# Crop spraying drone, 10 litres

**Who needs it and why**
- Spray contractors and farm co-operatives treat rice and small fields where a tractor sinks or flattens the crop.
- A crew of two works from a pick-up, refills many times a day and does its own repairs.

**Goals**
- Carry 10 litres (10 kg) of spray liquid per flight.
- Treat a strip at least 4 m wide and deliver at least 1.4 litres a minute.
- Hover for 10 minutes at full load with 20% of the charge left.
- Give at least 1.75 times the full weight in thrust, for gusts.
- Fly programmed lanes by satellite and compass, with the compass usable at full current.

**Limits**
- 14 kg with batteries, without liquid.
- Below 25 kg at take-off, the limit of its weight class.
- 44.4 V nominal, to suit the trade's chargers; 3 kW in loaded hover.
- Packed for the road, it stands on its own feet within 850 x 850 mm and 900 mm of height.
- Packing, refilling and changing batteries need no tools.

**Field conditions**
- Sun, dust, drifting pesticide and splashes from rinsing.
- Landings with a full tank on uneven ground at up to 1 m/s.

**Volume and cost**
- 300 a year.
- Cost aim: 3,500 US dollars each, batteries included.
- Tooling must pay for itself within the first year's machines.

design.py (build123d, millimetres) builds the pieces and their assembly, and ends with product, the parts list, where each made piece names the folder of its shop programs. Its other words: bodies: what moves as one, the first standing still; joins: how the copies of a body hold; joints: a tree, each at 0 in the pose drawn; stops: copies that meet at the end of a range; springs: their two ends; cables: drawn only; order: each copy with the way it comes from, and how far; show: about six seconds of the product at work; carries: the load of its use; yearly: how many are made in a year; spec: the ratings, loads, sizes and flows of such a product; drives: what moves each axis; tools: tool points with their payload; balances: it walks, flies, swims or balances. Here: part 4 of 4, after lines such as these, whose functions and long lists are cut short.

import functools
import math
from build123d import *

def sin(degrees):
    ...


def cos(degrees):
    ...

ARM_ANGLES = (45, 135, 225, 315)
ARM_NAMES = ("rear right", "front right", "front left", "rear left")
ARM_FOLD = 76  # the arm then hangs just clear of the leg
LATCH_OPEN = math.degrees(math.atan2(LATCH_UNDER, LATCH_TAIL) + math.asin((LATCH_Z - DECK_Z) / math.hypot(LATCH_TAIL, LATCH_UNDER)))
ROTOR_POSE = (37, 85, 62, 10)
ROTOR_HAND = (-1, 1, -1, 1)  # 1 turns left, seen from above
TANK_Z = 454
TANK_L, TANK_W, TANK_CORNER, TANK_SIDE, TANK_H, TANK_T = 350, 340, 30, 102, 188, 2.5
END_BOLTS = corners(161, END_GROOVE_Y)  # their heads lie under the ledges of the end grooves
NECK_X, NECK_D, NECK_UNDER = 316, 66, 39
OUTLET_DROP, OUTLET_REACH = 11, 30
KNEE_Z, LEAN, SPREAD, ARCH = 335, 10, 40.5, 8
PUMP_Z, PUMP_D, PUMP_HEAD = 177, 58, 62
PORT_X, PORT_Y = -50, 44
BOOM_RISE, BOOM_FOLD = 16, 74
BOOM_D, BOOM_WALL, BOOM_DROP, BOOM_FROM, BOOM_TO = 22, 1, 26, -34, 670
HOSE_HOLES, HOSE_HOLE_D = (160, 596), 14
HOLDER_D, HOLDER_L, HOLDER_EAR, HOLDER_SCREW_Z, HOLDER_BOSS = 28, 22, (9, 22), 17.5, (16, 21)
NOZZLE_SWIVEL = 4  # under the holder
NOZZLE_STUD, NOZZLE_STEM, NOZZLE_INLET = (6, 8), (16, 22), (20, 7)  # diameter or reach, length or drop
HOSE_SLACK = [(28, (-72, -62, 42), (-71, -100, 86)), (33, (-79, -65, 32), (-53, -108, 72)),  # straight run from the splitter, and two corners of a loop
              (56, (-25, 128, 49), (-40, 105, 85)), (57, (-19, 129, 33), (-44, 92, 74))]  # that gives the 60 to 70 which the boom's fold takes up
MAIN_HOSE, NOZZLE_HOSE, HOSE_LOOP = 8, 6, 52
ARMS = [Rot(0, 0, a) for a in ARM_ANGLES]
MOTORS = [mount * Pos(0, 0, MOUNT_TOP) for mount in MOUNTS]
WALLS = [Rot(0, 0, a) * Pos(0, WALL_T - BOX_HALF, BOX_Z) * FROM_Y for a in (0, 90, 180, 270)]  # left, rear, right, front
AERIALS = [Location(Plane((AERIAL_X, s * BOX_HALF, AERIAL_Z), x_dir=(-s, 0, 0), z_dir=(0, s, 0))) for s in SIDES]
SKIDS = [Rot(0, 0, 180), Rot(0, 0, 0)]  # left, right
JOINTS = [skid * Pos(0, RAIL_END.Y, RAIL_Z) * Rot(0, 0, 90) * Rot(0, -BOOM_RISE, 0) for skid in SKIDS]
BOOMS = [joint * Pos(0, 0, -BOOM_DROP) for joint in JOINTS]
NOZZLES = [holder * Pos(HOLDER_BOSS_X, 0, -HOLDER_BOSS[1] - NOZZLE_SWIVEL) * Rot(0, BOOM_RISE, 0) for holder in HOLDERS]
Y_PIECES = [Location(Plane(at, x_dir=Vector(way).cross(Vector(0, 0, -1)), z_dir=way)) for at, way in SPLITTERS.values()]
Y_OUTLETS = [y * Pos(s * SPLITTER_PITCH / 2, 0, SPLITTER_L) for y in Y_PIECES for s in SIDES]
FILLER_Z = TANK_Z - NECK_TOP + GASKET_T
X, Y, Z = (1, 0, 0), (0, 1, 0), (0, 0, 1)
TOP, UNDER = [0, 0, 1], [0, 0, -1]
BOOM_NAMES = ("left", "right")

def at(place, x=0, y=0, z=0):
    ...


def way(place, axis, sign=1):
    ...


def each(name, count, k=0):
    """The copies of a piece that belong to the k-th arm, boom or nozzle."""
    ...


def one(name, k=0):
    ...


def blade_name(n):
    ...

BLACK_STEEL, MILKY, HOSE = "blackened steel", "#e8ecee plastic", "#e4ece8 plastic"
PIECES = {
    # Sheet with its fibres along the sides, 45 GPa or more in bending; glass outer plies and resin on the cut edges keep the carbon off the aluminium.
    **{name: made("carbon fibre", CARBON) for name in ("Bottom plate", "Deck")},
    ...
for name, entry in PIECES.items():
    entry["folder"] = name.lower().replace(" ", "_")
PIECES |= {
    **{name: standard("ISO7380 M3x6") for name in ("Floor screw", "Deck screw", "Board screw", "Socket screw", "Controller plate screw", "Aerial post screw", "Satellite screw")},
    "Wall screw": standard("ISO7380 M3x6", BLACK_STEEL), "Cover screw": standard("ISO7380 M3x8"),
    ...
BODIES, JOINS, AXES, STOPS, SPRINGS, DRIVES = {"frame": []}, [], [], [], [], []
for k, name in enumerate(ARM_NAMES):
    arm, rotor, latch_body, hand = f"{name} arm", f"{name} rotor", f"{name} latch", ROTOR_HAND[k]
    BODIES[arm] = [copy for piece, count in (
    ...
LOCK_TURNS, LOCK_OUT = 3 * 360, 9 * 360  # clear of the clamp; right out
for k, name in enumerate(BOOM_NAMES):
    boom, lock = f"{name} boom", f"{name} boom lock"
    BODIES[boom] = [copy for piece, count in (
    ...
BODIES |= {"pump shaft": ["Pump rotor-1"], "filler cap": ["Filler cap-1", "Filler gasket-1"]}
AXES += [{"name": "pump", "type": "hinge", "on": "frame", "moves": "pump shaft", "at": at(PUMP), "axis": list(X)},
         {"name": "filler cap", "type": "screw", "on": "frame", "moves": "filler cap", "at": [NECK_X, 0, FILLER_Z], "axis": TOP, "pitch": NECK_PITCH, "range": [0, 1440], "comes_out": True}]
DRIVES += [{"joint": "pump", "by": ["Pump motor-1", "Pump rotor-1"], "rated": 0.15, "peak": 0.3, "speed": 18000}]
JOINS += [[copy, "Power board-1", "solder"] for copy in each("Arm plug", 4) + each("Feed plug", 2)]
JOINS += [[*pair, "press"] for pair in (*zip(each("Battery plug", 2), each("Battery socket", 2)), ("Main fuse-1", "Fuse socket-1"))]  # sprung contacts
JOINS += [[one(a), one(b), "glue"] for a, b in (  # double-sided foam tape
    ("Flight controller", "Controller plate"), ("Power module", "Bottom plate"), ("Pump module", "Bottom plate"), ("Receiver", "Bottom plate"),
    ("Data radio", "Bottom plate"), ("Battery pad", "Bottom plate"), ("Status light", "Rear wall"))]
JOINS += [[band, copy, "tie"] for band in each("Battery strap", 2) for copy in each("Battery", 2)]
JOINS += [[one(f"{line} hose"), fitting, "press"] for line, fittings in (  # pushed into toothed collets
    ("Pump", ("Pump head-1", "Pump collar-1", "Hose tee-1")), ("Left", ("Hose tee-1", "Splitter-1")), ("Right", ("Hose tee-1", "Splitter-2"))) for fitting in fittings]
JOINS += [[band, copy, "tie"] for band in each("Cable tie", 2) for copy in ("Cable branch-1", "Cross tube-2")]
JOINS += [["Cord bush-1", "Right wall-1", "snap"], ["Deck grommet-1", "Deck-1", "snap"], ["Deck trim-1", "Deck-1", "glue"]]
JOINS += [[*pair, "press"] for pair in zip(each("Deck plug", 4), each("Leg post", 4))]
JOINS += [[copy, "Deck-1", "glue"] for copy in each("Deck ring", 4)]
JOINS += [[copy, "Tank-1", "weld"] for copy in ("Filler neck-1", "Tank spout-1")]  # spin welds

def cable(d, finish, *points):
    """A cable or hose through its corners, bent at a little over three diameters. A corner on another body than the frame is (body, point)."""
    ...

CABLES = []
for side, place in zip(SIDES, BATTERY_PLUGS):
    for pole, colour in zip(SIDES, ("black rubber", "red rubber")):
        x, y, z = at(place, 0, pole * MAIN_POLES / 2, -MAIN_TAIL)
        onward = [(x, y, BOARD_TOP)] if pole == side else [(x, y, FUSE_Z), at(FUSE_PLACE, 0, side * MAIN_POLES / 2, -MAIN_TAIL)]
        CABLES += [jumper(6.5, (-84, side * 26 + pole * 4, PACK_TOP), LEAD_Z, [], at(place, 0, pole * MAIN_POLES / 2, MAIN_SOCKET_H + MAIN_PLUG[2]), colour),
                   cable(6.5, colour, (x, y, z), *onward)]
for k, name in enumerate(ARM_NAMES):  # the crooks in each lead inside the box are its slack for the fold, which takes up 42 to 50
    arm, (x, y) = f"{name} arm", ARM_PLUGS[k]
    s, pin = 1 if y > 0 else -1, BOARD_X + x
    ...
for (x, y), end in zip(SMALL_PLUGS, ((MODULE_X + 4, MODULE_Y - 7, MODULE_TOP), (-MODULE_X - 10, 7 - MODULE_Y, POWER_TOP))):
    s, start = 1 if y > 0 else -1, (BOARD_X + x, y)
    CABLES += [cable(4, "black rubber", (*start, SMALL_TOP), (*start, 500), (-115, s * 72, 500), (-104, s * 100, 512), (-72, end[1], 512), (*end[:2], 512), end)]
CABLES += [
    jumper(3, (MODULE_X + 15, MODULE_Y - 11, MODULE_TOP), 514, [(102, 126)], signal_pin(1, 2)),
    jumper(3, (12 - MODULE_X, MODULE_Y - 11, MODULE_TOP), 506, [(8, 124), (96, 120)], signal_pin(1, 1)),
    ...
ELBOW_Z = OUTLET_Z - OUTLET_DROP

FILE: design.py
CABLES += [cable(MAIN_HOSE, HOSE, (OUTLET_REACH, 0, ELBOW_Z), (62, 0, ELBOW_Z), (56, 86, ELBOW_Z + 8), (PORT_X, 86, ELBOW_Z + 8), (PORT_X, 86, PUMP_Z), (PORT_X, PORT_Y, PUMP_Z))]
for n, (u, outlet, nozzle_place, (straight, *loop)) in enumerate(zip(HOSE_HOLES * 2, Y_OUTLETS, NOZZLES, HOSE_SLACK)):
    boom, place, w = f"{BOOM_NAMES[n // 2]} boom", BOOMS[n // 2], (3.5, -3.5)[n % 2]
    rise = u + (5, 1.5)[n % 2]
    CABLES += [cable(NOZZLE_HOSE, HOSE, at(outlet), at(outlet, z=straight), *loop, (boom, at(place, BOOM_FROM - 36, 0, w)), (boom, at(place, rise, 0, w)), (boom, at(place, rise, 0, HOSE_LOOP)),
                     (boom, at(nozzle_place, 0, NOZZLE_INLET[0], HOLDER_BOSS[1] + NOZZLE_SWIVEL + HOSE_LOOP)), (boom, at(nozzle_place, 0, NOZZLE_INLET[0], 0)))]


def put(copies, side=None, travel=40):
    step = {"put": [copies] if isinstance(copies, str) else copies}
    return step | {"from": side, "travel": travel} if side else step


def group(name, *steps):
    return {"group": name, "steps": list(steps)}


def boom_steps(k):
    out, back, side, other = way(JOINTS[k], X), way(JOINTS[k], X, -1), way(JOINTS[k], Y), way(JOINTS[k], Y, -1)
    nozzles = [put([one(f"Nozzle {part}", n) for part in ("body", "cap", "tip", "screen")], way(JOINTS[k], Z, -1)) for n in (2 * k, 2 * k + 1)]
    return [
        put(one("Rail clamp", k), out), put(one("Rail cap", k), back), put(one("Rail screw", k), back),
        group(f"boom {k + 1}", put(one("Boom tube", k)), put(one("Nozzle holder", 2 * k), back, 170), put(one("Nozzle holder", 2 * k + 1), out),
              put(each("Holder insert", 2, k), way(JOINTS[k], Z, -1)), put(each("Hose eyelet", 2, k), way(JOINTS[k], Z)),
              put(each("Holder washer", 4, k)[::2], other), put(each("Holder washer", 4, k)[1::2], side),
              put(each("Holder screw", 2, k), other), put(each("Holder nut", 2, k), side), *nozzles, put(one("Boom plug", k), out),
              put(one("Boom knuckle", k), back, 90), put(each("Ring screw", 2, k), other), put(one("Hose grommet", k), back)),
        put(f"@boom {k + 1}", out, 120), put(each("Boom washer", 2, k), out),
        put(one("Boom bolt", k), other), put(one("Boom nut", k), side), put(one("Boom lock", k), other)]


def arm_steps(k):
    out, back, side, other = way(ARMS[k], X), way(ARMS[k], X, -1), way(ARMS[k], Y), way(ARMS[k], Y, -1)
    bearings = [[one("Bearing inner ring", n), one("Bearing outer ring", n)] for n in (2 * k, 2 * k + 1)]
    return [
        group(f"bell {k + 1}", put(one("Bell", k)), put(one("Motor shaft", k), TOP, 60), put(one("Bell spacer", k), UNDER, 50), put(one("Magnet ring", k), UNDER)),
        group(f"motor {k + 1}", put(one("Motor base", k)), put(bearings[0], UNDER), put(bearings[1], TOP), put(one("Stator", k), TOP),
              put(f"@bell {k + 1}", TOP, 60), put(one("Circlip", k), UNDER)),
        group(f"cover {k + 1}", put(one("Mount cover", k)), put([one("Speed controller", k), one("Phase plug", k)], TOP)),
        group(f"arm {k + 1}", put(one("Motor mount", k)), put(f"@motor {k + 1}", TOP), put([*each("Motor screw", 4, k), one("Lead grommet", k)], UNDER, 50),
              put(f"@cover {k + 1}", UNDER), put(each("Cover screw", 4, k), UNDER),
              put(one("Arm tube", k), back, 70), put(one("Mount cap", k), UNDER), put(each("Mount cap screw", 6, k), TOP),
              put(one("Arm socket", k), back, 70), put(each("Pinch screw", 2, k), other), put(each("Arm rivet", 2, k), TOP), put(one("Socket bush", k), back)),
        put(f"@arm {k + 1}", out, 50), put(each("Hinge washer", 2, k), UNDER, 19),
        group(f"hinge {k + 1}", put(one("Hinge screw", k)), put(one("Hinge spring", k), side, 55), put(one("Hinge spring washer", k), side, 55)),
        put(f"@hinge {k + 1}", other, 55), put(one("Hinge nut washer", k), side, 15), put(one("Hinge nut", k), side, 15)]


def latch_steps(k):
    return [put(one("Latch spring", k), TOP), put(one("Latch", k), TOP), put(one("Latch pin", k), way(ARMS[k], Y), 30), put(one("Latch clip", k), TOP, 15)]


def end_bolt_steps(k):
    return [group(f"end bolt {k + 1}", put(one("Tank end bolt", k)), put(one("Tank washer", k), TOP, 50), put(one("Tank end spacer", k), TOP, 50)),
            {"put": [f"@end bolt {k + 1}"], "path": [[0, 0, -50], [math.copysign(80, END_BOLTS[k][0]), 0, 0]]}, put(one("Tank end nut", k), TOP, 70)]

def skid_group(k):
    down_the_leg = way(SKIDS[k], (0, sin(LEAN), -cos(LEAN)))
    rail_in = {"put": [one("Rail", k)], "path": [[30 * v for v in down_the_leg], way(SKIDS[k], Y, 40)]}
    return group(f"skid {k + 1}", put(one("Skid loop", k)), put([one("Leg plug", k), one("Leg plug", k + 2)], TOP), rail_in)


ORDER = [
    skid_group(0), skid_group(1), *[group(f"cross {k + 1}", put(one("Cross tube", k)), put(each("Tube sleeve", 2, k), TOP)) for k in range(2)],
    put("@skid 1"), put("@cross 1", list(Y)), put("@cross 2", list(Y)), put("@skid 2", list(Y)), {"put": each("Skid wrap", 2), "in_place": "wound"},
    group("pump", put("Pump plate-1"), put(["Pump motor-1", "Pump rotor-1"], UNDER), put(each("Pump screw", 4), TOP),
          put(["Pump head-1", *each("Pump collar", 2)], [-1, 0, 0]), put(each("Pump head screw", 4), [-1, 0, 0], 70),
          put("Pump hose-1", [0, -1, 0]), put("Hose tee-1", list(X), 30), put("Left hose-1", UNDER), put("Right hose-1", list(X)),
          *[put([one("Splitter", k), *each("Splitter collar", 2, k)], way(Y_PIECES[k], Z)) for k in range(2)]),
    put("@pump", TOP, 260), put(each("Pump plate bolt", 4), TOP), put(each("Pump plate nut", 4), UNDER),
    put("Cable branch-1", [-1, 0, 0]), {"put": each("Cable tie", 2), "in_place": "tied"},
    *boom_steps(0), *boom_steps(1),
    group("tank", put("Tank-1"), put("Filler neck-1", TOP), put("Tank spout-1", UNDER),
          put(["Outlet-1", "Outlet gasket-1", "Outlet collar-1", "Level sensor-1"], UNDER, 50), put("Strainer-1", TOP),
          put(["Filler cap-1", "Filler gasket-1"], TOP), put(each("Tank pad", 4), TOP), put(each("Tank bush", 4), TOP)),
    put("@tank", TOP, 200),
    group("box", put("Bottom plate-1"), put(each("Corner bracket", 4), TOP), put(each("Lower bracket screw", 16), UNDER),
          *[put(one("Window bush", k), way(ARMS[k], X, -1), 50) for k in range(4)],
          put(each("Post", 6) + each("Wall post", 6) + each("Front post", 2) + each("Standoff", 8), TOP), put(each("Floor screw", 22), UNDER)),
    put("@box", TOP), put(each("Leg post", 4), TOP, 80), put(each("Tank bolt", 4), TOP, 110),
    *[step for k in range(4) for step in end_bolt_steps(k)],
    group("board", put("Power board-1"), put(each("Arm plug", 4) + each("Feed plug", 2), TOP)),
    group("sockets", put("Socket plate-1"), put(each("Battery socket", 2), TOP), put(each("Socket screw", 4), UNDER)),
    put("@board", TOP, 70), put(each("Board pillar", 4), TOP, 70), put("@sockets", TOP), put(each("Board screw", 4), TOP),
    put("Controller plate-1", TOP, 70), put(each("Controller plate screw", 4), TOP, 70), put(["Flight controller-1", *each("Signal plug", 9)], TOP, 70),
    put(["Power module-1", "Data radio-1", "Receiver-1", "Pump module-1", "Battery pad-1"], TOP, 70),
    *[step for k, side in enumerate(("Left", "Rear", "Right", "Front")) for step in (put(f"{side} wall-1", way(WALLS[k], Z)), put(each("Wall screw", 4, k), way(WALLS[k], Z)))],
    *[step for k in range(2) for step in (put([one("Wall post screw", k), *each("Leg post screw", 2, k), one("Aerial", k)], way(AERIALS[k], Z)), put(one("Aerial nut", k), way(AERIALS[k], Z, -1), 10))],
    put("Status light-1", list(X)), put("Cord bush-1", list(Y)), put("Fuse socket-1", [-1, 0, 0]), put(each("Fuse screw", 2), [-1, 0, 0]),
    *[step for k in range(4) for step in arm_steps(k)],  # their leads are laid and plugged while the box is open
    group("deck", put("Deck-1"), put(each("Deck ring", 4), TOP), {"put": ["Deck trim-1"], "in_place": "wound"}, put("Deck grommet-1", TOP)),
    put("@deck", TOP), put(each("Upper bracket screw", 16) + each("Deck screw", 8) + each("Deck plug", 4), TOP),
    *[step for k in range(4) for step in latch_steps(k)],
    group("aerial", put("Aerial bridge-1"), put("Satellite receiver-1", TOP), put(each("Satellite screw", 2), UNDER)),
    put(each("Aerial post", 2), TOP), put("@aerial", TOP), put(each("Aerial post screw", 2), TOP),
    put(each("Battery", 2), TOP, 80), put(each("Battery strap", 2), TOP), put(each("Canopy standoff", 4), TOP), put(each("Battery plug", 2), TOP),
    put("Canopy-1", TOP, 120), put(each("Canopy screw", 4), TOP, 15),
    *[step for k in range(4) for step in (group(f"yoke {k + 1}", put(one("Hub yoke", k)), put(each("Blade nut", 2, k), UNDER)), put(f"@yoke {k + 1}", TOP))],
    put(each("Yoke screw", 16), TOP), put(each("Blade washer", 16)[::2], TOP),
    put([blade_name(n) for n in range(8)], TOP), put(each("Blade washer", 16)[1::2], TOP), put(each("Hub plate", 4), TOP), put(each("Blade bolt", 8), TOP),
    put("Main fuse-1", [-1, 0, 0])]


def on_all(joint, value):
    return {f"{name} {joint}": value(k) if callable(value) else value for k, name in enumerate(ARM_NAMES)}


def on_booms(joint, value):
    return {f"{name} {joint}": value for name in BOOM_NAMES}


SPRAYING = on_all("rotor", lambda k: ROTOR_HAND[k] * 2160 + (ARM_ANGLES[k] + 90 - ROTOR_POSE[k]) % 360) | {"pump": 2160}
SHOW = [
    {"move": SPRAYING, "seconds": 3, "steady": True},
    {"move": on_all("blade 1", 90) | on_all("blade 2", -90) | on_all("latch", LATCH_OPEN) | on_booms("boom lock", LOCK_TURNS), "seconds": 0.8},
    {"move": on_all("fold", ARM_FOLD) | on_booms("boom fold", BOOM_FOLD), "seconds": 1.2},
    {"move": on_all("fold", 0) | on_booms("boom fold", 0), "seconds": 1},
    {"move": on_all("blade 1", 0) | on_all("blade 2", 0) | on_all("latch", 0) | on_booms("boom lock", 0), "seconds": 0.6}]

product = {
    "name": "Four-rotor crop sprayer, 10 litres",
    "yearly": 300,
    "pieces": PIECES, "bodies": BODIES, "joins": JOINS, "joints": AXES, "stops": STOPS, "springs": SPRINGS, "drives": DRIVES,
    "tools": [{"on": "Tank-1", "at": [0, 0, TANK_Z - TANK_SIDE + 20], "payload_kg": 10}],
    "balances": True,
    "carries": [{"on": ["Tank-1"], "newtons": 100}],
    "cables": CABLES, "order": ORDER, "show": SHOW,
    "spec": {"size": [None, None, 640], "grams": 14000, "volts": 44.4, "watts": 3000,
             "flows": [{"of": "water", "bar": 0, "in": [NECK_X, 0, FILLER_Z - 8], "out": [OUTLET_REACH - 2, 0, ELBOW_Z], "bore": 2.5}],
             "loads": [{"on": one("Motor mount", k), "newtons": 118, "way": TOP, "at": at(MOTORS[k])} for k in range(4)]},
}
